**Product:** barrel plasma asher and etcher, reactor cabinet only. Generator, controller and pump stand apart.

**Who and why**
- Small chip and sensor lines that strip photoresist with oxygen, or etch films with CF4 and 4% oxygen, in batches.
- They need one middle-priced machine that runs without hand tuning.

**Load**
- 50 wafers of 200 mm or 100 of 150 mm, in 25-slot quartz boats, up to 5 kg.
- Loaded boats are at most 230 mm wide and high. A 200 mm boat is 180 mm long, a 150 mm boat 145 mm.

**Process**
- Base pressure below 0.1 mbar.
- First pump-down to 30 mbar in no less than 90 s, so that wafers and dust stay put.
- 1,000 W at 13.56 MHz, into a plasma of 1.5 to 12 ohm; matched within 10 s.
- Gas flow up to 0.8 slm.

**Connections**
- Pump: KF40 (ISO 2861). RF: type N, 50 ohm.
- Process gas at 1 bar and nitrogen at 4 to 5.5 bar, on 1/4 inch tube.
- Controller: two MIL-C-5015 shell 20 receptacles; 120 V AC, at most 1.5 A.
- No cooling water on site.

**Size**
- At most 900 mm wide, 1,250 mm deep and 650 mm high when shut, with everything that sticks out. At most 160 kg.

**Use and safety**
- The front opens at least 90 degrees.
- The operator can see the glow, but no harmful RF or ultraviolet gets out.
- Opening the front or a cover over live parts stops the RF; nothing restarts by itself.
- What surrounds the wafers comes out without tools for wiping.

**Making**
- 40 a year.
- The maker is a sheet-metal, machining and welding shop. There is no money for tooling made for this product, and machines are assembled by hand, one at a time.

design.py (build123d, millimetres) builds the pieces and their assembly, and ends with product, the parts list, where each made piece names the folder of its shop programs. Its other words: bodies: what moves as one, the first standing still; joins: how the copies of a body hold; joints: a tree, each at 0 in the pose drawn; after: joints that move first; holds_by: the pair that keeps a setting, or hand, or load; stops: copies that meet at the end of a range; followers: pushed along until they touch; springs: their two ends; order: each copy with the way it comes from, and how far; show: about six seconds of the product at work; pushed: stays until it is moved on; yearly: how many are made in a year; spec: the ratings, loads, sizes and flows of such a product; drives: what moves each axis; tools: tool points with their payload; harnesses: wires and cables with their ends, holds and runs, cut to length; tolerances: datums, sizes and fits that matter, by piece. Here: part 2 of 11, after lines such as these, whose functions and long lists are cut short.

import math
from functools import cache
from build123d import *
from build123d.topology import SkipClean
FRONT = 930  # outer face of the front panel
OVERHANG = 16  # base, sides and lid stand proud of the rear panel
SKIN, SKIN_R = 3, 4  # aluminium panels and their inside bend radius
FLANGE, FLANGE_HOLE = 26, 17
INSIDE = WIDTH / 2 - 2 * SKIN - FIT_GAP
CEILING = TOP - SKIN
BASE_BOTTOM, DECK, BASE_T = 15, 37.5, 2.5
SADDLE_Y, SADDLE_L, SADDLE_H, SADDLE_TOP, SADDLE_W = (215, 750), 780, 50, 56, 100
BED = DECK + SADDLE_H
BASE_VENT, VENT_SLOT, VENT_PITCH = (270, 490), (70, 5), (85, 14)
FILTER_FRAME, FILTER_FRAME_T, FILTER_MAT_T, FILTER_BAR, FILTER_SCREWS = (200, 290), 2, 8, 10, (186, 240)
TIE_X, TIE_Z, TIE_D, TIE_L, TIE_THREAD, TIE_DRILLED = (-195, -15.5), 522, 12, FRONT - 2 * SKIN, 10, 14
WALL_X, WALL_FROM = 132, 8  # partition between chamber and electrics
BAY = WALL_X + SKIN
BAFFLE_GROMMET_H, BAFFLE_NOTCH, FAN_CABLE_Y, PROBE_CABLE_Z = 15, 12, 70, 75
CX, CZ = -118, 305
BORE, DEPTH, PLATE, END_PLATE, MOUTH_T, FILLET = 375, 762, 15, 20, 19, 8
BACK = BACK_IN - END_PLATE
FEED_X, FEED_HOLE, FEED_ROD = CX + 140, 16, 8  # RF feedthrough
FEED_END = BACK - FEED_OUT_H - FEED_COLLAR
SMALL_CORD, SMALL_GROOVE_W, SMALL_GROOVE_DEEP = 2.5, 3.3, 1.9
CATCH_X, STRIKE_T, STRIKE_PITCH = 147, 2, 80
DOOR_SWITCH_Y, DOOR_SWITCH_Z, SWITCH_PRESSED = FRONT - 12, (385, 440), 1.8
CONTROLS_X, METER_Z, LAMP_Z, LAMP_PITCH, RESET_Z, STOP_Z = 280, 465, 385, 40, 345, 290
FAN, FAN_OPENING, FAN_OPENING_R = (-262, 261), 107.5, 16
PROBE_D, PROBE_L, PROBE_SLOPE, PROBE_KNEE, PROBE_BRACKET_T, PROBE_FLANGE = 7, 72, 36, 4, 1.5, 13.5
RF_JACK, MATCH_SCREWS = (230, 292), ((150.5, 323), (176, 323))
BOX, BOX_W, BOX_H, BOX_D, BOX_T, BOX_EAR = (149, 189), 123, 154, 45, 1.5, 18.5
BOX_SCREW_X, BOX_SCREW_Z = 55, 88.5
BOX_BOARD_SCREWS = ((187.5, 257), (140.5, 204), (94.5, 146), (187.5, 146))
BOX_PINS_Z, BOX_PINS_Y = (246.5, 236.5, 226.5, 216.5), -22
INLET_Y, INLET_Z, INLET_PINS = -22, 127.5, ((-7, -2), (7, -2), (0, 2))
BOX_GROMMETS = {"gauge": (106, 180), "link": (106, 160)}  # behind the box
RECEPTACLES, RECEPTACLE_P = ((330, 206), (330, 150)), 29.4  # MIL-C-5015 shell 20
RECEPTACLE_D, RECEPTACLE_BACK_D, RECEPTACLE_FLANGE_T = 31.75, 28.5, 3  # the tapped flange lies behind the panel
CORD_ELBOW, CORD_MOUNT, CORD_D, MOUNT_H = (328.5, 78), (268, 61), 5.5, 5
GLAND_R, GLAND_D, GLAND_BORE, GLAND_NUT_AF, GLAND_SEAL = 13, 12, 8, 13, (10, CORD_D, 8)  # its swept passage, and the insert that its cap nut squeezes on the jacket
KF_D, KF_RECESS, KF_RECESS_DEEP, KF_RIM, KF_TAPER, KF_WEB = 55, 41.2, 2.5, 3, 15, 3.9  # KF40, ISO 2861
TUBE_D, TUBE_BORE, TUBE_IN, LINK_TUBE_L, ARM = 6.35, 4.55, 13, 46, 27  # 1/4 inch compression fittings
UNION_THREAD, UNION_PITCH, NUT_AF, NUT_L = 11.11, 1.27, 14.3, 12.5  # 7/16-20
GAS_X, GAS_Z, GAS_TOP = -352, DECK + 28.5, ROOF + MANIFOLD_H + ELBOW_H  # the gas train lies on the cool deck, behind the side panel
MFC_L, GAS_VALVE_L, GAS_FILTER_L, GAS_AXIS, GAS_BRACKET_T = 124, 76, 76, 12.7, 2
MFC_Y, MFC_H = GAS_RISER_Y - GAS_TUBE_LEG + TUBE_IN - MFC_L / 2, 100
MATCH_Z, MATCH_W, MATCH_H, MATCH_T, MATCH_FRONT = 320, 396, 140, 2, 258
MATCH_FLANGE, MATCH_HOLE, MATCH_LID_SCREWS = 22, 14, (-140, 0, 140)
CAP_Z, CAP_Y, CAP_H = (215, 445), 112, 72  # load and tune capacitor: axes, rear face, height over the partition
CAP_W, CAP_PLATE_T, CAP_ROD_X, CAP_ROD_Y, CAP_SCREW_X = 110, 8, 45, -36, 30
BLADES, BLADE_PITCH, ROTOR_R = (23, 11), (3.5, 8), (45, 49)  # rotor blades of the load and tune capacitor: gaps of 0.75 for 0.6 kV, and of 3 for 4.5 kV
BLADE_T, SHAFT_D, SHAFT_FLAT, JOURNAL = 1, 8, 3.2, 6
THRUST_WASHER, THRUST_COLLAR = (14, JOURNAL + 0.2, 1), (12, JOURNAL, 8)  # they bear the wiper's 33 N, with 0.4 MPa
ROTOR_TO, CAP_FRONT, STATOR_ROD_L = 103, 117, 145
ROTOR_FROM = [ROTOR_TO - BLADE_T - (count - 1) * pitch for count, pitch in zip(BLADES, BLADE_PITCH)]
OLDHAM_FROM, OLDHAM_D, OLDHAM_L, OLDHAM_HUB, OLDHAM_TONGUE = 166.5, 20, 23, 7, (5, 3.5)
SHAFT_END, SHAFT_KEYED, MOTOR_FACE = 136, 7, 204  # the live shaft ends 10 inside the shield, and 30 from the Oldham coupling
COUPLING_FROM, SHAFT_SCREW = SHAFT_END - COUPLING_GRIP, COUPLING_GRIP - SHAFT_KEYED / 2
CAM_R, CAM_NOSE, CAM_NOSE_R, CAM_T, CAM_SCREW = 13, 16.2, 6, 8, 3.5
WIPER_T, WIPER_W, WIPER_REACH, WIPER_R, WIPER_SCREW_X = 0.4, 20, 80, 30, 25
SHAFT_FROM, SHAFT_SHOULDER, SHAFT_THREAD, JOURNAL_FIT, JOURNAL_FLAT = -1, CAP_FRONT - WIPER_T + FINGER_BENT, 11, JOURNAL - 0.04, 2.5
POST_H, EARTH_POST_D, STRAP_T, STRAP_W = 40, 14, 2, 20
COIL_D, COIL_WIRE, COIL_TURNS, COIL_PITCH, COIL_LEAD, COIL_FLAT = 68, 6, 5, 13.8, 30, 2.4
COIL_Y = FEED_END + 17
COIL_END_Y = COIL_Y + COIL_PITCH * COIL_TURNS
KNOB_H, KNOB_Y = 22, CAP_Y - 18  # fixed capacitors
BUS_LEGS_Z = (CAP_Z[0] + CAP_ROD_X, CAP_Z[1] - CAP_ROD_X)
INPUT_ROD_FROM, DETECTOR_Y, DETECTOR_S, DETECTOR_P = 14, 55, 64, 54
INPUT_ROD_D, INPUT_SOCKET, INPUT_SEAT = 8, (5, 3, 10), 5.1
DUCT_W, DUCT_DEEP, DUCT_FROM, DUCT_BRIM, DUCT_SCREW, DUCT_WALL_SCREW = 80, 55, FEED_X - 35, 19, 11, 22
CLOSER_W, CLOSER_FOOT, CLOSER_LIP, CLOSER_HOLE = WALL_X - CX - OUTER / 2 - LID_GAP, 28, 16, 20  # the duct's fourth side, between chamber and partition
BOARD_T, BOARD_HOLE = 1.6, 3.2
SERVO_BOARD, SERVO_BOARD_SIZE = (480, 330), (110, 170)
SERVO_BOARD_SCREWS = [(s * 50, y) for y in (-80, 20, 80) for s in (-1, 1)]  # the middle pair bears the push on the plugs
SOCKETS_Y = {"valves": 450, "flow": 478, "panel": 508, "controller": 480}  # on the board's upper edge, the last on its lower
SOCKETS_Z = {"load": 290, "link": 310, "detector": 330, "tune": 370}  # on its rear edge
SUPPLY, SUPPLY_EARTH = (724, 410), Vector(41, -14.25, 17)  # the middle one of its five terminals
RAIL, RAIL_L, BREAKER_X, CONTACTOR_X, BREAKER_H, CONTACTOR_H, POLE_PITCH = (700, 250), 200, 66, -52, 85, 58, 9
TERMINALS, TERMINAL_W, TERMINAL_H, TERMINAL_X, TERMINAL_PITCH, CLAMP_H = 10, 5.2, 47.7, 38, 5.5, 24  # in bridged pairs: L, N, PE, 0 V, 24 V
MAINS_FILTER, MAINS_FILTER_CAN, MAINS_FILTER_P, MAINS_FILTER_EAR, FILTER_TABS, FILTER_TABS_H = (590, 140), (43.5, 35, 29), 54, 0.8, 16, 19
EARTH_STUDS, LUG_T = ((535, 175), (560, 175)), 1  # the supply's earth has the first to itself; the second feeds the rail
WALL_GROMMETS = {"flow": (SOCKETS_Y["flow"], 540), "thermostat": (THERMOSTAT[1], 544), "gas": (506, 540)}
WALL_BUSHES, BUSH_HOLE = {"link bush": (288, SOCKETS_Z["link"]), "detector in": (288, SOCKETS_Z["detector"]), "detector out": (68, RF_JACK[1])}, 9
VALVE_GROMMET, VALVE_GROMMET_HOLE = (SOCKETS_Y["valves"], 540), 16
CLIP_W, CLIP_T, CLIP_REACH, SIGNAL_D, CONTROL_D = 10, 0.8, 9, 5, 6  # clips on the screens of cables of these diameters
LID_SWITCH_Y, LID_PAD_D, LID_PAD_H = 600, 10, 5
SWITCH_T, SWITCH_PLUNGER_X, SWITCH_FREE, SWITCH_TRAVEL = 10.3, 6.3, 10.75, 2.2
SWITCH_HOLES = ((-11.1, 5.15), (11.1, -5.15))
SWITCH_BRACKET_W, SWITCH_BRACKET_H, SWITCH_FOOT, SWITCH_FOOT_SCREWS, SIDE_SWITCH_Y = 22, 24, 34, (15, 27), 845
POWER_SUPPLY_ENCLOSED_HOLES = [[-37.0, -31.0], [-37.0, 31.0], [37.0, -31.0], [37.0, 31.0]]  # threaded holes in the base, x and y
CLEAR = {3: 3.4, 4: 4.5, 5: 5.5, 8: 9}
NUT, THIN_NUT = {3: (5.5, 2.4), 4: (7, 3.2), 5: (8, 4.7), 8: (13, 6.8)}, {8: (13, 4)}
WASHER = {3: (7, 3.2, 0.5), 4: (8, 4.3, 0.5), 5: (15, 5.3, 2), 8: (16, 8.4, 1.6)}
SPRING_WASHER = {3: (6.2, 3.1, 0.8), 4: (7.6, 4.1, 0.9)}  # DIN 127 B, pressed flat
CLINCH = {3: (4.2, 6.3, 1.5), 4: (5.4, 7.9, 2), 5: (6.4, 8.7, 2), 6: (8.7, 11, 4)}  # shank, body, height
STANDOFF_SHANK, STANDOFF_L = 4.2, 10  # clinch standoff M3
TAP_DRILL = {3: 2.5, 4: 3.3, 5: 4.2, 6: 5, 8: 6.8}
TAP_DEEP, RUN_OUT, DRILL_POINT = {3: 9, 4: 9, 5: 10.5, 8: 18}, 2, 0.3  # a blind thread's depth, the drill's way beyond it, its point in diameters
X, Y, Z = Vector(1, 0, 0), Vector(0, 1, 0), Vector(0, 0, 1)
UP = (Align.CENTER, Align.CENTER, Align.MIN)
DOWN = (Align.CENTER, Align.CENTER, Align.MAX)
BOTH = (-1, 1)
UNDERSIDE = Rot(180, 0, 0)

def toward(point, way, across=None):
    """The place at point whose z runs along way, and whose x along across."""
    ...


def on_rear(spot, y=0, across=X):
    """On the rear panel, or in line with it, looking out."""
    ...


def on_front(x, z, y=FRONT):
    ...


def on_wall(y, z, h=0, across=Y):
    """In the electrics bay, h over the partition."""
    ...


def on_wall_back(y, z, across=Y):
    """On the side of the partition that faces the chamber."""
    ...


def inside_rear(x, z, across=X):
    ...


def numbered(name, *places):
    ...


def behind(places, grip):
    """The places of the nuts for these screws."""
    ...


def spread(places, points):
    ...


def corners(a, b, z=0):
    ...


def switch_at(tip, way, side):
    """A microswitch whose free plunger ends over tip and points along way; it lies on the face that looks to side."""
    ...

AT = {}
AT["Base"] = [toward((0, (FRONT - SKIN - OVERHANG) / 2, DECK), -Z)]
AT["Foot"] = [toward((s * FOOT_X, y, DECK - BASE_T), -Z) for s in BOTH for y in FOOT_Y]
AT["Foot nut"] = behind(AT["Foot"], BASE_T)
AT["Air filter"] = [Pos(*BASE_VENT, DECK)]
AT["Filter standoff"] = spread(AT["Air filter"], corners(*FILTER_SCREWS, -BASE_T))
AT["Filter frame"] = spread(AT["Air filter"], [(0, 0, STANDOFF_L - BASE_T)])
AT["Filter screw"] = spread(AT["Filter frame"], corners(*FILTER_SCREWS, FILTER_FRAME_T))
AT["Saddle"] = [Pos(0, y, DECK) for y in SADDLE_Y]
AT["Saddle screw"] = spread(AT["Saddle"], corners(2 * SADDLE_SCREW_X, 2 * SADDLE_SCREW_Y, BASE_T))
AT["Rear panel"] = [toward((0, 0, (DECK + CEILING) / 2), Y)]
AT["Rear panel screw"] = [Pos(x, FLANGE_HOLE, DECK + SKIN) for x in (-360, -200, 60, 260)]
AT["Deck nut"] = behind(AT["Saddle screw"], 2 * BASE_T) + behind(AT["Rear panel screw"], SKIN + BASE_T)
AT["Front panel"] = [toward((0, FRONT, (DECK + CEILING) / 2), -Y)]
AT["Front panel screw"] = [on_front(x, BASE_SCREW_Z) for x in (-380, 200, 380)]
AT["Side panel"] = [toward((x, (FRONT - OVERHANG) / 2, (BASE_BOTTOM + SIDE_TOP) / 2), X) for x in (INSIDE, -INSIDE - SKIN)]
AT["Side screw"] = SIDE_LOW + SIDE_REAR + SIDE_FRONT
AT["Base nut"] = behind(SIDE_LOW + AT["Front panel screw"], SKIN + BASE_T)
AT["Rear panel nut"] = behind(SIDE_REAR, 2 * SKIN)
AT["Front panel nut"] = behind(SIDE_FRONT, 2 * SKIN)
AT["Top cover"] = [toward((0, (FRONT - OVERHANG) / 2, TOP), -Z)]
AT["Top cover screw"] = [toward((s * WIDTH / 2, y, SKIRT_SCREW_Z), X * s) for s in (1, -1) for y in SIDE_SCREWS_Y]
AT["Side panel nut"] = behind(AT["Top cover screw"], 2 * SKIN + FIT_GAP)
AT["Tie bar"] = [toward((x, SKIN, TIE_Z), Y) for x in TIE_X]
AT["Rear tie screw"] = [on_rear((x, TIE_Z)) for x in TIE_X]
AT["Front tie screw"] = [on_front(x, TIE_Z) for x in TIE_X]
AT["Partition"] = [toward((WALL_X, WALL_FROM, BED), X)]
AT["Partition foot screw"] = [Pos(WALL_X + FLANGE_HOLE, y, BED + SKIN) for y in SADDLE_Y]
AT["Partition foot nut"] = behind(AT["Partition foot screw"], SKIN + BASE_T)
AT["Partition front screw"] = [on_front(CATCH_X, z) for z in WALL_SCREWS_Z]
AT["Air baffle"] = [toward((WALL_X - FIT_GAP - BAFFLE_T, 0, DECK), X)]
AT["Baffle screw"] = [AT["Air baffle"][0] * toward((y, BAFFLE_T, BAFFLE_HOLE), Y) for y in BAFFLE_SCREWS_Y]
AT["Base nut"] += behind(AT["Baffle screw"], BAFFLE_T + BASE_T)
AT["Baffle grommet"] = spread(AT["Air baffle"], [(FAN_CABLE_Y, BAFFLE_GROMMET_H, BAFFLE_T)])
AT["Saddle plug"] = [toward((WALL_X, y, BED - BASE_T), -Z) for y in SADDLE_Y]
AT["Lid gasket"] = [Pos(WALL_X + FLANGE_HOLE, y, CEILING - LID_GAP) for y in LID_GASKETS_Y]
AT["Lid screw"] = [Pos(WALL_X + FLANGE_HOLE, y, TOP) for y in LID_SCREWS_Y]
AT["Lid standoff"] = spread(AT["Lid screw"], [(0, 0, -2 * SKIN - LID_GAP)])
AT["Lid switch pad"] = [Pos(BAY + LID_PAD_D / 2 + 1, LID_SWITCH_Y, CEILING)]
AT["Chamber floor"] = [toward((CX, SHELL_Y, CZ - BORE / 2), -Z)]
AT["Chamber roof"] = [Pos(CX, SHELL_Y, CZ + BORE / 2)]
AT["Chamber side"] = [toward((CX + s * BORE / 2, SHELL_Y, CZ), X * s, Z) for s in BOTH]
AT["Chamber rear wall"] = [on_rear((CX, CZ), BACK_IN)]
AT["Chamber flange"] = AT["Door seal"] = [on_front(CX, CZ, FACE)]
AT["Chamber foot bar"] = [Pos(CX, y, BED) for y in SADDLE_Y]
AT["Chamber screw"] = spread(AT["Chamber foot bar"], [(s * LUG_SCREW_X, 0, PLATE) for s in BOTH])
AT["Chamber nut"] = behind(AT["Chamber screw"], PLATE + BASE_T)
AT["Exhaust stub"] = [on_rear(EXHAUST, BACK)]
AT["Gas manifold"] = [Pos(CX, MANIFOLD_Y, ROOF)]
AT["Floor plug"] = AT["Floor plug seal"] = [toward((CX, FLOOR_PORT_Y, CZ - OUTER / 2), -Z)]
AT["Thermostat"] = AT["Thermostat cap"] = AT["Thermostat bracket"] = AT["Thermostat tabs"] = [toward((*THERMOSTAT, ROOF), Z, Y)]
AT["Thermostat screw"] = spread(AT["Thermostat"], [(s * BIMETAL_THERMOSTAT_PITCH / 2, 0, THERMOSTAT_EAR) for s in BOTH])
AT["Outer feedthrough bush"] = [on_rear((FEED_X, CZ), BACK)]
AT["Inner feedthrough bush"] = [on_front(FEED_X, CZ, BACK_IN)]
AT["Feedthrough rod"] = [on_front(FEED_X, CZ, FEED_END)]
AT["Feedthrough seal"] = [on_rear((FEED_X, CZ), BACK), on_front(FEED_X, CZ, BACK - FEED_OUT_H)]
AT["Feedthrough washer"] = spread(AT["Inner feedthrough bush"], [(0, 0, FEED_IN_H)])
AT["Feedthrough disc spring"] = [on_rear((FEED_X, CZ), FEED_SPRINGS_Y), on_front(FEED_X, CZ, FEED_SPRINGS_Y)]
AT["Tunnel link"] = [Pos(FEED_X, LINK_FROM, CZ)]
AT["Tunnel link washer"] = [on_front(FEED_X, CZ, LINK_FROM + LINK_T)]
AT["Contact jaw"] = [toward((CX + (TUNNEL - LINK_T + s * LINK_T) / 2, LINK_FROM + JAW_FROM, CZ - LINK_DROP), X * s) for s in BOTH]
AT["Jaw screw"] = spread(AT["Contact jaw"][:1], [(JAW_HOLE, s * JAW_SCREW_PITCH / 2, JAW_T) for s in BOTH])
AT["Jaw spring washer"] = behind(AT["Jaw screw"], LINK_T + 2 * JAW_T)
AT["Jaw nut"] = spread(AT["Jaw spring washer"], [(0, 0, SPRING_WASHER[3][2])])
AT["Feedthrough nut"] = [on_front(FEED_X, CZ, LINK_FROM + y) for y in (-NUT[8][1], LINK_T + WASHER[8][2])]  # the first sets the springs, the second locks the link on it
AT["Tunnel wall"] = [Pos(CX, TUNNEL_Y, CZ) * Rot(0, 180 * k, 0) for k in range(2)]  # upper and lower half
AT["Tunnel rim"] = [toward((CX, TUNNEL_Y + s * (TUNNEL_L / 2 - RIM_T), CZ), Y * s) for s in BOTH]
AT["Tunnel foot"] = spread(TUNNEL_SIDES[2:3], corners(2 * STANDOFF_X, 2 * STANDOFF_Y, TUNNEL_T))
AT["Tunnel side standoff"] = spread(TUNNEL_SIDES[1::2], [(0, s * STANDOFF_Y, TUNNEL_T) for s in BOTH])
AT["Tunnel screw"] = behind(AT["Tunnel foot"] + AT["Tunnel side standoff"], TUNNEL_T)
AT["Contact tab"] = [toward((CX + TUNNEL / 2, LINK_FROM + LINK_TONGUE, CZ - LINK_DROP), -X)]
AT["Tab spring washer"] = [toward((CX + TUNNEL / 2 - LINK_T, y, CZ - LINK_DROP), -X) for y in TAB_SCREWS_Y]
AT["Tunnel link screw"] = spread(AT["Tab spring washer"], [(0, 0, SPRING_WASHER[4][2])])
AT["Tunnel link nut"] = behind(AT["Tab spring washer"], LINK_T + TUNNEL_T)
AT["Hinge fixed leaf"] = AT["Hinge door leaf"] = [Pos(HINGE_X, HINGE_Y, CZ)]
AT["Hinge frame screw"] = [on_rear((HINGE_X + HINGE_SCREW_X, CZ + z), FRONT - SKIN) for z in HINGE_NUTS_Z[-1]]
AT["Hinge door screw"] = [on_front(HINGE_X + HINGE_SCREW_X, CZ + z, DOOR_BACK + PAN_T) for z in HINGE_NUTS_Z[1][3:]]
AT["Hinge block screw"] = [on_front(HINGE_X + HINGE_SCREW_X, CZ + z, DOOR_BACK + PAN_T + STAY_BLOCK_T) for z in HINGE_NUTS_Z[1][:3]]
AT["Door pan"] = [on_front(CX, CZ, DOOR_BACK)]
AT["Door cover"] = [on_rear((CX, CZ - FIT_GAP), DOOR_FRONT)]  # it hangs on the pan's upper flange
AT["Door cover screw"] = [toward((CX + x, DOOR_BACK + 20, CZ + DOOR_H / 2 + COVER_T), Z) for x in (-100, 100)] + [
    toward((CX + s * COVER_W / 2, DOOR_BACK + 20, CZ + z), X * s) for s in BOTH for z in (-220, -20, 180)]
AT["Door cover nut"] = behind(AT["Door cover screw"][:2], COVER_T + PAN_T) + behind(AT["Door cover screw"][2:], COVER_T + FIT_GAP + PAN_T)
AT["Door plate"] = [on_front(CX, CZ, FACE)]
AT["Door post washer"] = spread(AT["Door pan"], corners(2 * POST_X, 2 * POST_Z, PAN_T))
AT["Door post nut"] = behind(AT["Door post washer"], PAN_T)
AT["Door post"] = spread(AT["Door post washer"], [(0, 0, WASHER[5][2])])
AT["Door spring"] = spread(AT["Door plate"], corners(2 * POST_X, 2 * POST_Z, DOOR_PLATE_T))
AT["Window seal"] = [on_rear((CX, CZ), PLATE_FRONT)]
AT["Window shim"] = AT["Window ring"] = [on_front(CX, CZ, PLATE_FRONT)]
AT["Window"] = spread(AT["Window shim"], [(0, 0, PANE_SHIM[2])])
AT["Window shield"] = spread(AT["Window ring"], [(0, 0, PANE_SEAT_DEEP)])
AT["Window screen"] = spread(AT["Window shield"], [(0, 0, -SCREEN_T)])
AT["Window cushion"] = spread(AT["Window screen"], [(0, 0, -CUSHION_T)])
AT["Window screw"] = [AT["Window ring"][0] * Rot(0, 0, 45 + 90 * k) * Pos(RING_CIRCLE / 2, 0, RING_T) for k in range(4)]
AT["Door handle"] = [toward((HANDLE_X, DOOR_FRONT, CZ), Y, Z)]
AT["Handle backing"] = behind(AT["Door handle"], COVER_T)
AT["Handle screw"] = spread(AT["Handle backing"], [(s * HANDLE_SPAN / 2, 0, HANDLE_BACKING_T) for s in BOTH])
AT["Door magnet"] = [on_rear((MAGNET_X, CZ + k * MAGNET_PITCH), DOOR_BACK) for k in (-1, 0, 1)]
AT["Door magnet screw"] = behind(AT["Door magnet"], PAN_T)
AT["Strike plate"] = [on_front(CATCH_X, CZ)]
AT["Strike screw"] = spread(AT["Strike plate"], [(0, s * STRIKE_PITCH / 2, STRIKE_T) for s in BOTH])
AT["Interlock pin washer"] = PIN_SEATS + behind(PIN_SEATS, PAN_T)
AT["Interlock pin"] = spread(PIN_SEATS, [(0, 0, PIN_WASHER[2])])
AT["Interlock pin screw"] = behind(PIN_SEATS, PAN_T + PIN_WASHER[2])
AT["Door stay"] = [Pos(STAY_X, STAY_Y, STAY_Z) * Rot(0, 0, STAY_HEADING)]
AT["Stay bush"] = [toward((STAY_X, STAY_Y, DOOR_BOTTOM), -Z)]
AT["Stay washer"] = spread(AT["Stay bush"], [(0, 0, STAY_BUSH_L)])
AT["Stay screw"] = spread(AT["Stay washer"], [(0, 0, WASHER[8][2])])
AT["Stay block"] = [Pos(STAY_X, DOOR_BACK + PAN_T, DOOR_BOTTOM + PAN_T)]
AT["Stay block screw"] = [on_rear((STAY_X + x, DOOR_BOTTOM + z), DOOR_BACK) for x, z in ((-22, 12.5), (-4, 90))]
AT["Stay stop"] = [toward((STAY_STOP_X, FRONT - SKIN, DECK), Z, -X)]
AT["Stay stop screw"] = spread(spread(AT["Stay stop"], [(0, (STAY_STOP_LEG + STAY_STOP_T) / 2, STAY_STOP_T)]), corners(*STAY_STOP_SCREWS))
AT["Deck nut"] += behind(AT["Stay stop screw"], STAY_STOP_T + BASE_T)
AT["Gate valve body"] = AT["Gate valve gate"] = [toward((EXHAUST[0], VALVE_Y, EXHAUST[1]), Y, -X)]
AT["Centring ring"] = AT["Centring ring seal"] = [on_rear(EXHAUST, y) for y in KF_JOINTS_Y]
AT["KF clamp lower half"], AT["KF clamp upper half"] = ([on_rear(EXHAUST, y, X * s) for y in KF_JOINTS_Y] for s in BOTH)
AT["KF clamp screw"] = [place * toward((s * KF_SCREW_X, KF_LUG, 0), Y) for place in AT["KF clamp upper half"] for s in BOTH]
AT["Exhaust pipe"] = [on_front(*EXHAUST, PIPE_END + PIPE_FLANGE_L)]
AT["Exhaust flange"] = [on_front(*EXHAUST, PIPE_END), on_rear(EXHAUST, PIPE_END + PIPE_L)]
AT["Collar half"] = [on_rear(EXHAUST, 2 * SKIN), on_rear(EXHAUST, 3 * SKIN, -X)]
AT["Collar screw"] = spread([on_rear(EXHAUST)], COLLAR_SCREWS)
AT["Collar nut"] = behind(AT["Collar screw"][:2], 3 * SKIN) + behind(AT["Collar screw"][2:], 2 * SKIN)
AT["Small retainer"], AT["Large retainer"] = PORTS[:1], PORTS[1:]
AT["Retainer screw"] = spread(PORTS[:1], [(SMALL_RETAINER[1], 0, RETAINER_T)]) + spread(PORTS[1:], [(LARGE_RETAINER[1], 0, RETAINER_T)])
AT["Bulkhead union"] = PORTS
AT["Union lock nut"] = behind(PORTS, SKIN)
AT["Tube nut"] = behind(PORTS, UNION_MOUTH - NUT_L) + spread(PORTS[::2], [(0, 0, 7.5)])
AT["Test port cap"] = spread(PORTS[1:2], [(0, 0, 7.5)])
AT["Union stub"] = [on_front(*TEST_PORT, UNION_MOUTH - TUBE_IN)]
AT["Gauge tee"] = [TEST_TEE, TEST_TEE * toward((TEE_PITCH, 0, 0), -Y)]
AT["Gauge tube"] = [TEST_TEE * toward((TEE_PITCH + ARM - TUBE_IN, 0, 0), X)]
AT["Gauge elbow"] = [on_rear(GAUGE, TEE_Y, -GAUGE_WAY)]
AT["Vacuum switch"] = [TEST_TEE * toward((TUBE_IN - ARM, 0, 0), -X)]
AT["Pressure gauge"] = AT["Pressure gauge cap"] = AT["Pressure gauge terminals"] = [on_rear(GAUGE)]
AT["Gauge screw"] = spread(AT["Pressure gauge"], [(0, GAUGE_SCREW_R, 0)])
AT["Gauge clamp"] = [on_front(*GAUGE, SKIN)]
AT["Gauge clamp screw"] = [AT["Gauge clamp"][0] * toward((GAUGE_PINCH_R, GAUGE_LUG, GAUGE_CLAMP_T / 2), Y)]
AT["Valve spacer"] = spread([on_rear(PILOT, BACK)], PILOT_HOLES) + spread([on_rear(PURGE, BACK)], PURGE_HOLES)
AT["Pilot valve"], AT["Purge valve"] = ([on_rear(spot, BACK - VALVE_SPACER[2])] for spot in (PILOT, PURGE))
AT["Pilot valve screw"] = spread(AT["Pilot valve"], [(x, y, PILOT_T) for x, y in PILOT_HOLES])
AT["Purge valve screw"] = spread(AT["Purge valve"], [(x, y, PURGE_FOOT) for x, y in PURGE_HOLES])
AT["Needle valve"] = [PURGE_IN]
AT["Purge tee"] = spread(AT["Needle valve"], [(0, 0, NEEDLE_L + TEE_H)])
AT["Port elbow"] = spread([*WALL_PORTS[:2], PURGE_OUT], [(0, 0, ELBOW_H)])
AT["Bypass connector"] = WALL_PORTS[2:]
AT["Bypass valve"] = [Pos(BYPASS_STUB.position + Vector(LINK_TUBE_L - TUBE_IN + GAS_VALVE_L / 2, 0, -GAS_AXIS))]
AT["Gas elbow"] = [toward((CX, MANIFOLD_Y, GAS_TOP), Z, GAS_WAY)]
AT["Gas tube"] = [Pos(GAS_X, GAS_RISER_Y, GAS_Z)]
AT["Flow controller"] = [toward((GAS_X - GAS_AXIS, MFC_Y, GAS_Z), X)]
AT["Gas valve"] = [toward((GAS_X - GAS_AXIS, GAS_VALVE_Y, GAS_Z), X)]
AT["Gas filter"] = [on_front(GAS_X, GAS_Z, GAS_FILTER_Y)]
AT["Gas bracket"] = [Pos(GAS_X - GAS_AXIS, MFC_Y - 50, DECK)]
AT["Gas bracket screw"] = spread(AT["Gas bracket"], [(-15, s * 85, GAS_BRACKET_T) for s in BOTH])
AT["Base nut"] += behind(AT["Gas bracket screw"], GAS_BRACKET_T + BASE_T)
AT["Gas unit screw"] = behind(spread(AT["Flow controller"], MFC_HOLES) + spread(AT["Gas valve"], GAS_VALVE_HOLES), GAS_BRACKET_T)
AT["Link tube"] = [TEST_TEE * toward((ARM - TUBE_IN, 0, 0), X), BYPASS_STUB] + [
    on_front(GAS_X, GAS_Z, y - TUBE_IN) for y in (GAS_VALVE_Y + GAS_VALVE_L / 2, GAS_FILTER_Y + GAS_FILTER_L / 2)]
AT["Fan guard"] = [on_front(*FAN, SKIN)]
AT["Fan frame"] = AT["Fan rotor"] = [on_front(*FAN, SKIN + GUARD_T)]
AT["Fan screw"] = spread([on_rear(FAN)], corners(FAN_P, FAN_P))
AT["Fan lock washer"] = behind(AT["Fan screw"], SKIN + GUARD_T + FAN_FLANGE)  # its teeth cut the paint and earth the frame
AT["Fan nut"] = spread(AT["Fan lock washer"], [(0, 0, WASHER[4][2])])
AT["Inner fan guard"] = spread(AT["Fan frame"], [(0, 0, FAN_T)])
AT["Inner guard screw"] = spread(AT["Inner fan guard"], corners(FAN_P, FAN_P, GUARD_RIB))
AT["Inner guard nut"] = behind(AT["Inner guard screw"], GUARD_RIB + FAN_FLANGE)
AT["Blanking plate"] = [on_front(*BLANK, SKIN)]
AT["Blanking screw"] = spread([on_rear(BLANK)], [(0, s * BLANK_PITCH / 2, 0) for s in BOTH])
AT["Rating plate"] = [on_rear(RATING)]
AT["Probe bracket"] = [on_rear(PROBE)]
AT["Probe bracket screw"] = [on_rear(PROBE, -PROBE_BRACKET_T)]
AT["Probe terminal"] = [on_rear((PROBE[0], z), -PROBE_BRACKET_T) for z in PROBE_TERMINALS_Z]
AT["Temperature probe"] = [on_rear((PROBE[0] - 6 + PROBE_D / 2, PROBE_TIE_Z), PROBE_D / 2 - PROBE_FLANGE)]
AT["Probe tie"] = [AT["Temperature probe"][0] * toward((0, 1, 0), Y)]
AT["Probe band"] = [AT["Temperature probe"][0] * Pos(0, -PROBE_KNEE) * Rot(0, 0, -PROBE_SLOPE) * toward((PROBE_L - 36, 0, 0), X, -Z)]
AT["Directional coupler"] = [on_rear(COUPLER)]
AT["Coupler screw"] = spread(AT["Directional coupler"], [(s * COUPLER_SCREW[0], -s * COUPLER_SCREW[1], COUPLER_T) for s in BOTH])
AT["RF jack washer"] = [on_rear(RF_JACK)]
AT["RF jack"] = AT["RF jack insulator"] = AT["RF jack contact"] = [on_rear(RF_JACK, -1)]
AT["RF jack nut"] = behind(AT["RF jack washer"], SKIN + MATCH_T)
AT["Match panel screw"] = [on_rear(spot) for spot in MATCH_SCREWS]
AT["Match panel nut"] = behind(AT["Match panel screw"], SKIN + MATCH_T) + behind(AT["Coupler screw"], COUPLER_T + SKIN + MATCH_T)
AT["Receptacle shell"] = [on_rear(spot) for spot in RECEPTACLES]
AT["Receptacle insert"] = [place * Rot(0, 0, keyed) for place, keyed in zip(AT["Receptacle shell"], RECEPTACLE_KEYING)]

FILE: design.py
AT["Receptacle screw"] = spread(AT["Receptacle shell"], corners(RECEPTACLE_P, RECEPTACLE_P))
AT["Receptacle boot"] = [on_front(*RECEPTACLES[0], SKIN + RECEPTACLE_FLANGE_T)]
AT["Supply box"] = [on_front(*BOX, -BOX_D)]
AT["Supply box screw"] = spread([on_rear(BOX)], corners(2 * BOX_SCREW_X, 2 * BOX_SCREW_Z, BOX_T))
AT["Rear panel nut"] += behind(AT["Supply box screw"], BOX_T + SKIN) + behind(AT["Probe bracket screw"], PROBE_BRACKET_T + SKIN)
AT["Supply box face screw"] = [on_rear(spot, -BOX_D) for spot in BOX_BOARD_SCREWS]
AT["Gauge board standoff"] = behind(AT["Supply box face screw"], BOX_T)
BOX_BOARD_Y = BOX_T + 10 - BOX_D
AT["Gauge supply board"] = [on_front(BOX[0], BOX[1] + 12, BOX_BOARD_Y)]
AT["Gauge board screw"] = [on_front(*spot, BOX_BOARD_Y + BOARD_T) for spot in BOX_BOARD_SCREWS]
AT["Supply terminal"] = [toward((BOX[0] - BOX_W / 2, BOX_PINS_Y, z), -X) for z in BOX_PINS_Z]
AT["Supply terminal nut"] = behind(AT["Supply terminal"], BOX_T)
AT["Mains inlet"] = AT["Angled plug"] = [toward((BOX[0] + BOX_W / 2, INLET_Y, INLET_Z), X)]
AT["Grommet"] = [on_rear(spot) for spot in BOX_GROMMETS.values()]
AT["Cord elbow"] = [on_rear(CORD_ELBOW) * Rot(0, 0, 215)]
GLAND_OUTLET = toward((GLAND_R, 0, GLAND_R), X)
AT["Cord elbow insert"] = [AT["Cord elbow"][0] * GLAND_OUTLET]
AT["Cord elbow nut"] = behind(AT["Cord elbow"], SKIN)

CAPS = [toward((BAY + CAP_H, CAP_Y, z), Y, Z) for z in CAP_Z]  # z along the shaft, y away from the partition
AT["Capacitor end plate"] = AT["Capacitor bush"] = spread(CAPS, [(0, 0, 0), (0, 0, CAP_FRONT)])
AT["Capacitor screw"] = [place * toward((s * CAP_SCREW_X, -CAP_H - SKIN, CAP_PLATE_T / 2), -Y) for place in AT["Capacitor end plate"] for s in BOTH]
AT["Rotor shaft"] = CAPS
AT["Slip ring"] = spread(CAPS, [(0, 0, ROTOR_TO)])
ROTORS_Z = [[start + k * pitch for k in range(count)] for start, count, pitch in zip(ROTOR_FROM, BLADES, BLADE_PITCH)]
STATORS_Z = [[start + (k - 0.5) * pitch for k in range(count + 1)] for start, count, pitch in zip(ROTOR_FROM, BLADES, BLADE_PITCH)]
RODS = [(s * CAP_ROD_X, CAP_ROD_Y) for s in BOTH]
AT["Rotor blade"], AT["Tune rotor blade"] = ([cap * Pos(0, 0, z) for z in stack] for cap, stack in zip(CAPS, ROTORS_Z))
AT["Stator blade"], AT["Tune stator blade"] = ([cap * Pos(0, 0, z) for z in stack] for cap, stack in zip(CAPS, STATORS_Z))
AT["Short rotor spacer"], AT["Rotor spacer"] = ([cap * Pos(0, 0, z + BLADE_T) for z in stack[:-1]] for cap, stack in zip(CAPS, ROTORS_Z))
AT["Short stator spacer"], AT["Stator spacer"] = ([cap * Pos(x, y, z + BLADE_T) for z in stack[:-1] for x, y in RODS] for cap, stack in zip(CAPS, STATORS_Z))
AT["Rotor nut"] = [cap * Pos(0, 0, z) * UNDERSIDE for cap, z in zip(CAPS, ROTOR_FROM)]
AT["Thrust washer"] = spread(CAPS, [(0, 0, CAP_PLATE_T)])
AT["Thrust collar"] = spread(AT["Thrust washer"], [(0, 0, THRUST_WASHER[2])])
AT["Thrust collar screw"] = [place * toward((0, JOURNAL_FIT / 2 + 4, THRUST_COLLAR[2] / 2), Y) for place in AT["Thrust collar"]]
ROD_FEET = spread(CAPS, RODS)
AT["Stator rod"] = spread(ROD_FEET, [(0, 0, CAP_FRONT + 15)])
# These clamp blades and spacers to the rods, metal on metal, and carry the current; the plates have their own nuts, which centre the gaps.
AT["Stack rear nut"] = [cap * Pos(x, y, stack[0]) * UNDERSIDE for cap, stack in zip(CAPS, STATORS_Z) for x, y in RODS]
AT["Stack front nut"] = [cap * Pos(x, y, stack[-1] + BLADE_T) for cap, stack in zip(CAPS, STATORS_Z) for x, y in RODS]
AT["Rear setting nut"], AT["Front setting nut"] = spread(ROD_FEET, [(0, 0, CAP_PLATE_T)]), behind(ROD_FEET, -CAP_FRONT)
AT["Stator rear nut"] = behind(ROD_FEET, 0)
AT["Stator front nut"] = spread(ROD_FEET, [(0, 0, CAP_FRONT + CAP_PLATE_T)])
AT["Wiper"] = spread(CAPS, [(0, 0, CAP_FRONT)])
AT["Wiper screw"] = behind(spread(AT["Wiper"], [(s * WIPER_SCREW_X, 0) for s in BOTH]), WIPER_T)
AT["Oldham rotor hub"] = AT["Oldham disc"] = AT["Oldham drive hub"] = spread(CAPS, [(0, 0, OLDHAM_FROM + OLDHAM_L / 2)])
AT["Coupling"] = spread(CAPS, [(0, 0, COUPLING_FROM)])
AT["Shaft set screw"] = [cap * toward((0, JOURNAL_FLAT + 5, COUPLING_FROM + SHAFT_SCREW), Y) for cap in CAPS]
AT["Limit cam"] = spread(CAPS, [(0, 0, OLDHAM_FROM + OLDHAM_L)])
AT["Coupling set screw"] = [cap * toward((0, JOURNAL_FLAT + 8, OLDHAM_FROM + z), Y) for cap in CAPS for z in (OLDHAM_HUB / 2, OLDHAM_L - OLDHAM_HUB / 2, OLDHAM_L + CAM_SCREW)]
AT["Gear motor"] = AT["Gear motor shaft"] = [place * toward((0, 0, MOTOR_FACE), -Z, -X) for place in CAPS]
AT["Motor bracket"] = spread(CAPS, [(0, 0, MOTOR_FACE - SKIN)])
MOTOR_HOLES = [(15.5 * math.cos(math.radians(a)), 15.5 * math.sin(math.radians(a)) - 7) for a in (30, 150, 270)]
AT["Motor screw"] = spread(AT["Gear motor"], [(x, y, SKIN) for x, y in MOTOR_HOLES])
AT["Motor bracket screw"] = [place * toward((s * 32, SKIN - CAP_H, FLANGE_HOLE), Y) for place in AT["Motor bracket"] for s in BOTH]
AT["Limit switch"] = AT["Limit switch plunger"] = [
    place * switch_at((s * (CAM_NOSE - SWITCH_PRESSED), 0, 0), X * -s, -Z) for place in AT["Motor bracket"] for s in BOTH]
AT["Limit switch screw"] = spread(AT["Limit switch"], [(x, y, SWITCH_T) for x, y in SWITCH_HOLES])
COIL_ENDS = ((COIL_Y, CZ), (COIL_END_Y, CZ + 2 * COIL_LEAD))
EARTH_POST = (COIL_END_Y, CAP_Z[0] - WIPER_REACH)
AT["Coil standoff"] = [on_wall(*spot) for spot in COIL_ENDS]
AT["Earth post"] = [on_wall(*EARTH_POST)]
AT["Coil"] = [toward((BAY + POST_H + STRAP_T + COIL_FLAT / 2 + COIL_D / 2, (COIL_Y + COIL_END_Y) / 2, CZ + COIL_LEAD), Y, -X)]
AT["Coil shim"] = [on_wall(*COIL_ENDS[1], POST_H + WIPER_T)]
AT["Coil screw"] = [on_wall(*spot, POST_H + STRAP_T + COIL_FLAT) for spot in COIL_ENDS]
AT["Earth post screw"] = [on_wall(*EARTH_POST, POST_H + WIPER_T)]
AT["Fixed capacitor"] = [on_wall(KNOB_Y - NUT[5][1], z) for z in BUS_LEGS_Z]
AT["Post screw"] = behind(AT["Coil standoff"] + AT["Earth post"] + AT["Fixed capacitor"], SKIN)
BUS_Y = CAP_Y - NUT[5][1]
AT["Bus bar"] = [toward((BAY, BUS_Y, sum(BUS_LEGS_Z) / 2), -Y, -Z)]
AT["Bus bar nut"] = behind(ROD_FEET[1:3], NUT[5][1] + STRAP_T)
AT["Bus bar screw"] = spread(AT["Fixed capacitor"], [(0, 0, KNOB_H + STRAP_T)])
INPUT_ROD_L = round(BUS_Y - STRAP_T - INPUT_ROD_FROM)
AT["Input rod"] = [on_rear(RF_JACK, BUS_Y - STRAP_T)]
AT["Input rod screw"] = [on_front(*RF_JACK, BUS_Y)]
AT["Input socket"] = spread(AT["Input rod"], [(0, 0, INPUT_ROD_L - INPUT_SOCKET[2])])
AT["Output strap"] = [toward((FEED_X, FEED_END - STRAP_T, CZ), Y)]
AT["Output strap screw"] = [on_rear((FEED_X, CZ), FEED_END - STRAP_T)]
AT["Strap duct"] = [toward((WALL_X, BACK, CZ), -X, Z)]
AT["Strap duct screw"] = [on_rear((x, CZ + s * (DUCT_W / 2 + DUCT_SCREW)), BACK - MATCH_T) for x in (DUCT_FROM + 15, DUCT_FROM + 75) for s in BOTH]
AT["Duct wall screw"] = [toward((WALL_X - MATCH_T, BACK - DUCT_DEEP - DUCT_SCREW, CZ + s * DUCT_WALL_SCREW), -X) for s in BOTH]
AT["Duct closing plate"] = [on_front(WALL_X, CZ, BACK)]
AT["Closing plate screw"] = [toward((WALL_X - MATCH_T, BACK + CLOSER_HOLE, CZ + s * DUCT_WALL_SCREW), -X) for s in BOTH]
AT["Duct brim screw"] = [on_rear((WALL_X - CLOSER_W / 2, CZ + s * (DUCT_W / 2 + DUCT_SCREW)), BACK - MATCH_T) for s in BOTH]
AT["Closing plate nut"] = behind(AT["Duct brim screw"], 2 * MATCH_T)
AT["Duct gasket"] = [toward((WALL_X - CLOSER_W, BACK + END_PLATE / 2, CZ), -X)]
AT["Detector bracket"] = [toward((RF_JACK[0], DETECTOR_Y, RF_JACK[1]), -Y, -Z)]
AT["Detector bracket screw"] = [on_wall(DETECTOR_Y - 13, RF_JACK[1] + s * 20, MATCH_T) for s in BOTH]
AT["Detector standoff"] = spread([on_front(*RF_JACK, DETECTOR_Y - MATCH_T)], corners(DETECTOR_P, DETECTOR_P))
AT["Detector board"] = [on_front(*RF_JACK, DETECTOR_Y + STANDOFF_L - MATCH_T)]
AT["Current transformer"] = spread(AT["Detector board"], [(0, 0, BOARD_T)])
AT["Detector board screw"] = spread(AT["Detector board"], corners(DETECTOR_P, DETECTOR_P, BOARD_T))
AT["Match rear wall"] = [toward((BAY, SKIN, MATCH_Z), Y, Z)]
AT["Match front wall"] = [toward((BAY, MATCH_FRONT, MATCH_Z), Y, Z)]
AT["Match wall screw"] = [on_wall(y + MATCH_HOLE, MATCH_Z + z, MATCH_T) for y in (SKIN, MATCH_FRONT) for z in (-170, 40, 170)]
AT["Match cover"] = [toward((BAY, SKIN + 0.5, MATCH_Z), Y, Z)]
AT["Match cover screw"] = [on_wall(y, MATCH_Z + s * (MATCH_W / 2 + 13), MATCH_T) for y in (45, 140, 235) for s in BOTH]
AT["Match lid screw"] = [on_wall(y, MATCH_Z + z, MATCH_H) for y in (SKIN + MATCH_HOLE, MATCH_FRONT + MATCH_T - MATCH_HOLE) for z in MATCH_LID_SCREWS]
AT["Match wall nut"] = behind(AT["Match lid screw"], 2 * MATCH_T)

AT["Servo standoff"] = spread([on_wall(*SERVO_BOARD, -SKIN)], [(x, y, 0) for x, y in SERVO_BOARD_SCREWS])
AT["Servo board"] = [on_wall(*SERVO_BOARD, STANDOFF_L - SKIN)]
AT["Servo board screw"] = spread(AT["Servo board"], [(x, y, BOARD_T) for x, y in SERVO_BOARD_SCREWS])
AT["Power supply"] = AT["Power supply terminal cover"] = [on_wall(*SUPPLY, across=-Z)]
AT["Power supply washer"] = behind(spread(AT["Power supply"], POWER_SUPPLY_ENCLOSED_HOLES), SKIN)
AT["Power supply screw"] = spread(AT["Power supply washer"], [(0, 0, WASHER[3][2])])
AT["Mains filter"] = [on_wall(*MAINS_FILTER)]
AT["Mains filter terminals"] = [AT["Mains filter"][0] * toward((s * MAINS_FILTER_CAN[0] / 2, 0, FILTER_TABS_H), X * s) for s in BOTH]  # line, load
AT["Mains filter screw"] = spread(AT["Mains filter"], [(s * MAINS_FILTER_P / 2, 0, MAINS_FILTER_EAR) for s in BOTH])
AT["DIN rail"] = [on_wall(*RAIL)]
AT["DIN rail screw"] = spread(AT["DIN rail"], [(s * (RAIL_L / 2 - 10), 0, 1) for s in BOTH])
AT["Circuit breaker"] = spread(AT["DIN rail"], [(BREAKER_X, 0, 0)])
AT["Contactor"] = spread(AT["DIN rail"], [(CONTACTOR_X, 0, 0)])
AT["Rail terminal"] = spread(AT["DIN rail"], [(TERMINAL_X - k * TERMINAL_PITCH, 0, 0) for k in range(TERMINALS)])
AT["Terminal bridge"] = AT["Rail terminal"][1::2]
AT["Rail end clamp"] = spread(AT["DIN rail"], [(TERMINAL_X - k * TERMINAL_PITCH, 0, 0) for k in (-1, TERMINALS)])
AT["Partition grommet"] = [on_wall(*spot) for spot in WALL_GROMMETS.values()]
AT["Valve grommet"] = [on_wall(*VALVE_GROMMET)]
AT["Cable bush"] = [on_wall(*spot) for spot in WALL_BUSHES.values()]
TIE_MOUNTS = {  # each under the name of its hold; the bundle runs along its x
    "Cord mount": {"outside": on_rear(CORD_MOUNT)},
    "Base tie mount": {**numbered("deck", *[Pos(x, FAN_CABLE_Y, DECK) for x in (-210, -70, 70, 190, 270)]), "deck corner": toward((334, 114, DECK), Z, Y),
                       "flow deck": Pos(-335, 672, DECK)},
    "Saddle tie mount": {f"{name} saddle": toward((x, SADDLE_Y[0] + 15, BED), Z, Y) for name, x in (("control", 285), ("inlet", 310), ("outlets", 335), ("gas", -370))} | {
        "train saddle": toward((-378, SADDLE_Y[1] + 15, BED), Z, Y)},
    "Bracket tie mount": {"train bracket": toward((GAS_X - GAS_AXIS - GAS_BRACKET_T, MFC_Y, GAS_Z + 5), -X)},
    "Cover tie mount": {"control cover": on_wall(130, 140, MATCH_H, Y - Z * 0.3), "inlet cover": on_wall(125, 170, MATCH_H, Y - Z * 0.7)},
    "Wall tie mount": {
        "control": on_wall(400, 156), "inlet": on_wall(425, 133), **numbered("outlets", *[on_wall(y, 107) for y in (425, 553, 681)]),
        "feed": on_wall(685, 155), "servo": on_wall(605, 350), "valves": on_wall(SOCKETS_Y["valves"], 465, across=Z),
        "load main": on_wall(400, 250, across=Z), "load least": on_wall(345, 155), "load most": on_wall(345, 275),
        "tune main": on_wall(400, 410, across=Z), "tune least": on_wall(345, 385), "tune most": on_wall(345, 505),
        **numbered("panel", *[on_wall(y, 485) for y in (595, 710, 825)]),
        **numbered("chain", on_wall(640, 370, across=Z), on_wall(640, 445, across=Z), on_wall(690, 525), on_wall(790, 525),
                   *[on_wall(860, z, across=Z) for z in (480, 350)]),
        **numbered("match", on_wall(540, 505), on_wall(395, 495), on_wall(335, 530), *[on_wall(292, z, across=Z) for z in (495, 375)]), "latch": on_wall(590, 290, across=Z)},
    "Wall back tie mount": {**numbered("detector", on_wall_back(215, 403, Z - Y), on_wall_back(125, 450), on_wall_back(68, 395, Z)),
                            **numbered("link", on_wall_back(288, 207, Z), on_wall_back(238, 160), on_wall_back(125, 160))},
    "Front tie mount": {"lamps": on_rear((200, 412), FRONT - SKIN), "stop": on_rear((200, STOP_Z), FRONT - SKIN),
                        "side": on_rear((330, 170), FRONT - SKIN, Z),
                        **numbered("train", on_rear((-305, 535), FRONT - SKIN), *[on_rear((GAS_X, z), FRONT - SKIN, Z) for z in (470, 320, 170)])},
    "Rear tie mount": {**numbered("gauge", inside_rear(110, 278, Z), inside_rear(110, 410, Z), *[inside_rear(x, 465) for x in (50, -86, -222)]), "fan lead": inside_rear(FAN[0], 115, Z),
                       **numbered("drop", *[inside_rear(-20, z, Z) for z in (420, 335)]),
                       **numbered("hose", inside_rear(-290, 510), *[inside_rear(-382, z, Z) for z in (440, 320, 200)]),
                       **numbered("probe", inside_rear(-355, 230, Z), inside_rear(-355, 130, Z), *[inside_rear(x, PROBE_CABLE_Z) for x in range(-300, 300, 130)])},
}

SCREEN_CLIPS = {
    "Signal clip": {"link clip": on_wall(378, SOCKETS_Z["link"], across=-Y), "detector clip": on_wall(378, SOCKETS_Z["detector"]),
                    "flow clip": on_wall(SOCKETS_Y["flow"], 460, across=-Z)},
    "Control clip": {"control clip": on_wall(456, 176, across=-Y - Z)},
}
AT |= {piece: list(holds.values()) for piece, holds in (TIE_MOUNTS | SCREEN_CLIPS).items()}
AT["Clip screw"] = spread(AT["Signal clip"] + AT["Control clip"], [(0, CLIP_REACH, 2 * CLIP_T)])
BAR_TIES = numbered("bar", *[toward((TIE_X[1], y, TIE_Z), Z, Y) for y in (350, 250, 170, 580, 700)], toward((TIE_X[0], 840, TIE_Z), Z, Y))
AT["Earth stud"] = [on_wall(*spot, -SKIN) for spot in EARTH_STUDS] + [Pos(BOX[0] - 24, -15, BOX[1] - BOX_H / 2)]
AT["Earth lock washer"] = [place * Pos(0, 0, t) for place, t in zip(AT["Earth stud"], (SKIN, SKIN, BOX_T))]
AT["Earth nut"] = spread(AT["Earth lock washer"], [(0, 0, WASHER[4][2])])
AT["Earth spring washer"] = spread(AT["Earth nut"], [(0, 0, NUT[4][1] + LUG_T)])
AT["Earth lug nut"] = spread(AT["Earth spring washer"], [(0, 0, SPRING_WASHER[4][2])])
AT["Interlock switch"] = [switch_at((BAY, DOOR_SWITCH_Y, z), Y, X) for z in DOOR_SWITCH_Z] + [
    switch_at((BAY, LID_SWITCH_Y, CEILING - LID_PAD_H + SWITCH_PRESSED), Z, X)]
AT["Interlock switch screw"] = spread(AT["Interlock switch"], [(x, y, SWITCH_T) for x, y in SWITCH_HOLES])
AT["Switch nut plate"] = behind(AT["Interlock switch"], SKIN)
COVER_SWITCHES = [  # behind the side panel of the electrics, and under the matching network's cover
    switch_at((INSIDE - LID_PAD_H + SWITCH_PRESSED, SIDE_SWITCH_Y, DECK + SWITCH_BRACKET_H + SWITCH_PLUNGER_X), X, Y),
    switch_at((BAY + MATCH_H - MATCH_T - LID_PAD_H + SWITCH_PRESSED, MATCH_FRONT + MATCH_T + SWITCH_BRACKET_H + SWITCH_PLUNGER_X, MATCH_Z + SWITCH_T / 2), X, -Z)]
AT["Interlock switch"] += COVER_SWITCHES
AT["Interlock switch plunger"] = spread(AT["Interlock switch"], [(0, -SWITCH_PRESSED, 0)])
AT["Cover switch screw"] = spread(COVER_SWITCHES, [(x, y, SWITCH_T) for x, y in SWITCH_HOLES])
AT["Cover switch pad"] = [place * toward((SWITCH_PLUNGER_X, SWITCH_FREE - SWITCH_PRESSED + LID_PAD_H, SWITCH_T / 2), Y) for place in COVER_SWITCHES]
AT["Switch bracket"] = [place * toward((0, 0, 0), -Z, Y) for place in COVER_SWITCHES]
AT["Switch bracket screw"] = [place * toward((0, SKIN - SWITCH_BRACKET_H, z), Y) for place in AT["Switch bracket"] for z in SWITCH_FOOT_SCREWS]
AT["Base nut"] += behind(AT["Switch bracket screw"][:2], SKIN + BASE_T)
AT["Switch bracket nut"] = behind(AT["Switch bracket screw"][2:], SKIN + MATCH_T)
WALL_GRIPS = {"Partition front screw": SKIN, "Strike screw": STRIKE_T + SKIN, "Motor bracket screw": SKIN, "Match wall screw": MATCH_T, "Match cover screw": MATCH_T,
              "Detector bracket screw": MATCH_T, "Duct wall screw": MATCH_T, "Closing plate screw": MATCH_T, "DIN rail screw": 1, "Mains filter screw": MAINS_FILTER_EAR, "Clip screw": 2 * CLIP_T}
AT["Partition nut"] = [nut for screws, grip in WALL_GRIPS.items() for nut in behind(AT[screws], grip + SKIN)]
AT["Pressure meter"] = AT["Pressure meter dial"] = [on_front(CONTROLS_X, METER_Z)]
AT["Pilot lamp"] = [on_front(CONTROLS_X + k * LAMP_PITCH, LAMP_Z) for k in (-1, 0, 1)]
AT["Pilot lamp nut"] = behind(AT["Pilot lamp"], SKIN)
AT["Stop button body"] = AT["Stop button head"] = [on_front(CONTROLS_X, STOP_Z)]
AT["Stop button nut"] = behind(AT["Stop button body"], SKIN)
AT["Reset button body"] = AT["Reset button head"] = [on_front(CONTROLS_X, RESET_Z)]
AT["Reset button nut"] = behind(AT["Reset button body"], SKIN)


# Features that several pieces share. Those that give nothing back work on the part that is being built.

def seen(piece, places):
    """Places of the product, or the copies of that name, in the piece's own coordinates."""
    return [AT[piece][0].inverse() * place for place in (AT[places] if isinstance(places, str) else places)]


def drill(piece, d, depth, *screws):
    """Holes in piece under these screws, down to depth below their heads."""
    with Locations(*[place for name in screws for place in seen(piece, name)]):
        Cylinder(d / 2, depth, align=DOWN, mode=Mode.SUBTRACT)


def rod(d, start, end, place=Location(), mode=Mode.ADD):
    """A round along the z of place."""
    with Locations(place * Pos(0, 0, start)):
        Cylinder(d / 2, end - start, align=UP, mode=mode)


def bore(d, start, end, place=Location()):
    rod(d, start, end, place, Mode.SUBTRACT)


def blind(d, depth, *places):
    """Drilled holes down from these places, which end in the drill's point."""
    with Locations(*places):
        Cylinder(d / 2, depth, align=DOWN, mode=Mode.SUBTRACT)
        with Locations((0, 0, -depth)):
            Cone(0, d / 2, DRILL_POINT * d, align=DOWN, mode=Mode.SUBTRACT)


def blind_thread(d, *places, depth=None):
    with Locations(*places):
        Cylinder(d / 2, depth or TAP_DEEP[d], align=DOWN, mode=Mode.SUBTRACT)
    blind(TAP_DRILL[d], (depth or TAP_DEEP[d]) + RUN_OUT, *places)


def under(piece, screws, grip):
    """Where these screws, after passing through grip, enter the piece."""
    return spread(seen(piece, screws), [(0, 0, -grip)])


def hexagon(flats, start, end, place=Location(), mode=Mode.ADD):
    with BuildSketch(Plane(place).offset(start)) as section:
        RegularPolygon(flats / 2, 6, major_radius=False)
    extrude(section.sketch, end - start, mode=mode)


def block(x, y, z, mode=Mode.ADD):
    """A box between the limits x, y and z."""
    with Locations((x[0], y[0], z[0])):
        Box(x[1] - x[0], y[1] - y[0], z[1] - z[0], align=Align.MIN, mode=mode)


def turn(*profile, mode=Mode.ADD):
    """The outline of (radius, z), revolved about z."""
    with BuildSketch(Plane.XZ) as section:
        Polygon(*profile, align=None)
    revolve(section.sketch, Axis.Z, mode=mode)


def fold(at, out, length, height, t, r, up=Z):
    """A flange, bent toward up from the edge whose middle is at, on the sheet's outer face; out is the way the sheet ran."""
    with BuildSketch(Plane(at, x_dir=out, z_dir=out.cross(up))) as section:
        with Locations((0, r + t)):
            Circle(r + t)
            Circle(r, mode=Mode.SUBTRACT)
        Rectangle(r + t, r + t, align=Align.MIN, mode=Mode.INTERSECT)
        with Locations((r, r + t)):
            Rectangle(t, height - r - t, align=Align.MIN)
    extrude(section.sketch, length / 2, both=True)


def pan(w, h, height, t, r):
    """A sheet on z = 0 with four flanges, w by h outside."""
    a, b = w - 2 * (r + t), h - 2 * (r + t)
    Box(a, b, t, align=UP)
    for s in BOTH:
        fold((s * a / 2, 0, 0), X * s, b, height, t, r)
        fold((0, s * b / 2, 0), Y * s, a, height, t, r)


def hat(top, height, overall, length, t):
    """A hat section along z from 0, its brims on y = 0; the bend radius is t."""
    block((2 * t - top / 2, top / 2 - 2 * t), (height - t, height), (0, length))
    for s in BOTH:
        fold((s * (top / 2 - 2 * t), height, length / 2), X * s, length, height - 2 * t, t, t, -Y)
        fold((s * (top / 2 - t), 2 * t, length / 2), -Y, length, (overall - top) / 2 + t, t, t, X * s)


def angle(width, low, high, foot, t, r):
    """An upright sheet on z = 0 from y = low to high, with a foot toward +z at its lower edge."""
    block((-width / 2, width / 2), (low + r + t, high), (0, t))
    fold((0, low + r + t, 0), -Y, width, foot, t, r)


def perforate(outline, holes, t):
    """A sheet of thickness t on z = 0, with very many holes."""
    extrude(Face(outline, holes), t, dir=Z, clean=False)


def staggered(pitch, row, reach_x, reach_y):
    """Points in staggered rows, as far as the reaches go."""
    columns, rows = int(reach_x / pitch) + 1, int(reach_y / row)
    points = [((i + j % 2 / 2) * pitch, j * row) for j in range(-rows, rows + 1) for i in range(-columns, columns + 1)]
    return [(x, y) for x, y in points if abs(x) <= reach_x]


def circles(d, points):
    hole = Wire.make_circle(d / 2)
    return [Pos(point[0], point[1]) * hole for point in points]


def ends_of(part):
    """The edges of a turned piece's two end faces."""
    levels = part.edges().filter_by(GeomType.CIRCLE).group_by(Axis.Z)
    return levels[0] + levels[-1]


def seal_groove(inside, z):
    """A face groove for an O-ring of 2.5 cord, from z upward."""
    a, b = inside / 2, inside / 2 + SMALL_GROOVE_W
    turn((a, z), (b, z), (b, z + SMALL_GROOVE_DEEP), (a, z + SMALL_GROOVE_DEEP), mode=Mode.SUBTRACT)


def kf_back(tube):
    """How far behind its face a KF40 flange meets the tube."""
    return KF_RIM + (KF_D - tube) / 2 * math.tan(math.radians(KF_TAPER))


def kf_flange(z, way, tube):
    """A KF40 flange whose face lies at z and looks along way (1 or -1)."""
    back = kf_back(tube)
    turn((0, z), (KF_D / 2, z), (KF_D / 2, z - way * KF_RIM), (tube / 2, z - way * back), (0, z - way * back))
    bore(KF_RECESS, *sorted((z, z - way * KF_RECESS_DEEP)))


def tube_end(place, mouth):
    """A compression end for 1/4 inch tube along the z of place, with its nut."""
    rod(UNION_THREAD, 0, mouth - 1, place)
    hexagon(NUT_AF, mouth - NUT_L, mouth, place)


def tube_seat(place, mouth):
    bore(TUBE_BORE, -TUBE_BORE / 2, mouth, place)
    bore(TUBE_D, mouth - TUBE_IN, mouth, place)


def pointing(way):
    return toward((0, 0, 0), way)


# Cabinet

@cache
def make_base():
    with BuildPart() as base:
        pan(2 * INSIDE, FRONT - SKIN + OVERHANG, DECK - BASE_BOTTOM, BASE_T, BASE_T)
        for size, nuts in ((4, "Base nut"), (5, "Deck nut"), (6, "Foot nut")):
            drill("Base", CLINCH[size][0], BASE_T, nuts)
        with BuildSketch(*seen("Base", [Pos(*BASE_VENT, DECK)])):  # cooling air inlet
            with GridLocations(*VENT_PITCH, 2, 20):
                SlotOverall(*VENT_SLOT)
        extrude(amount=-BASE_T, mode=Mode.SUBTRACT)
        drill("Base", STANDOFF_SHANK, BASE_T, behind(AT["Filter standoff"], 0))
    return base.part


@cache
def make_foam_strip(size):
    with BuildPart() as strip:
        Box(*size, align=UP)
    return strip.part


def make_air_filter():
    with BuildPart() as mat:  # pushed over the standoffs
        Box(*FILTER_FRAME, FILTER_MAT_T, align=UP)
        with Locations(*corners(*FILTER_SCREWS)):
            Cylinder(STANDOFF_SHANK / 2, FILTER_MAT_T, align=UP, mode=Mode.SUBTRACT)
    return mat.part


def make_filter_frame():
    across, along = (FILTER_FRAME[0] - 3 * FILTER_BAR) / 2, (FILTER_FRAME[1] - FILTER_BAR) / 4
    with BuildPart() as frame:  # holds the mat on the air inlet, which keeps dust from the capacitors' gaps
        with BuildSketch():
            RectangleRounded(*FILTER_FRAME, 5)
            with GridLocations(across, along, 2, 4):
                RectangleRounded(across - FILTER_BAR, along - FILTER_BAR, 5, mode=Mode.SUBTRACT)
        extrude(amount=FILTER_FRAME_T)
        drill("Filter frame", CLEAR[3], FILTER_FRAME_T, "Filter screw")
    return frame.part
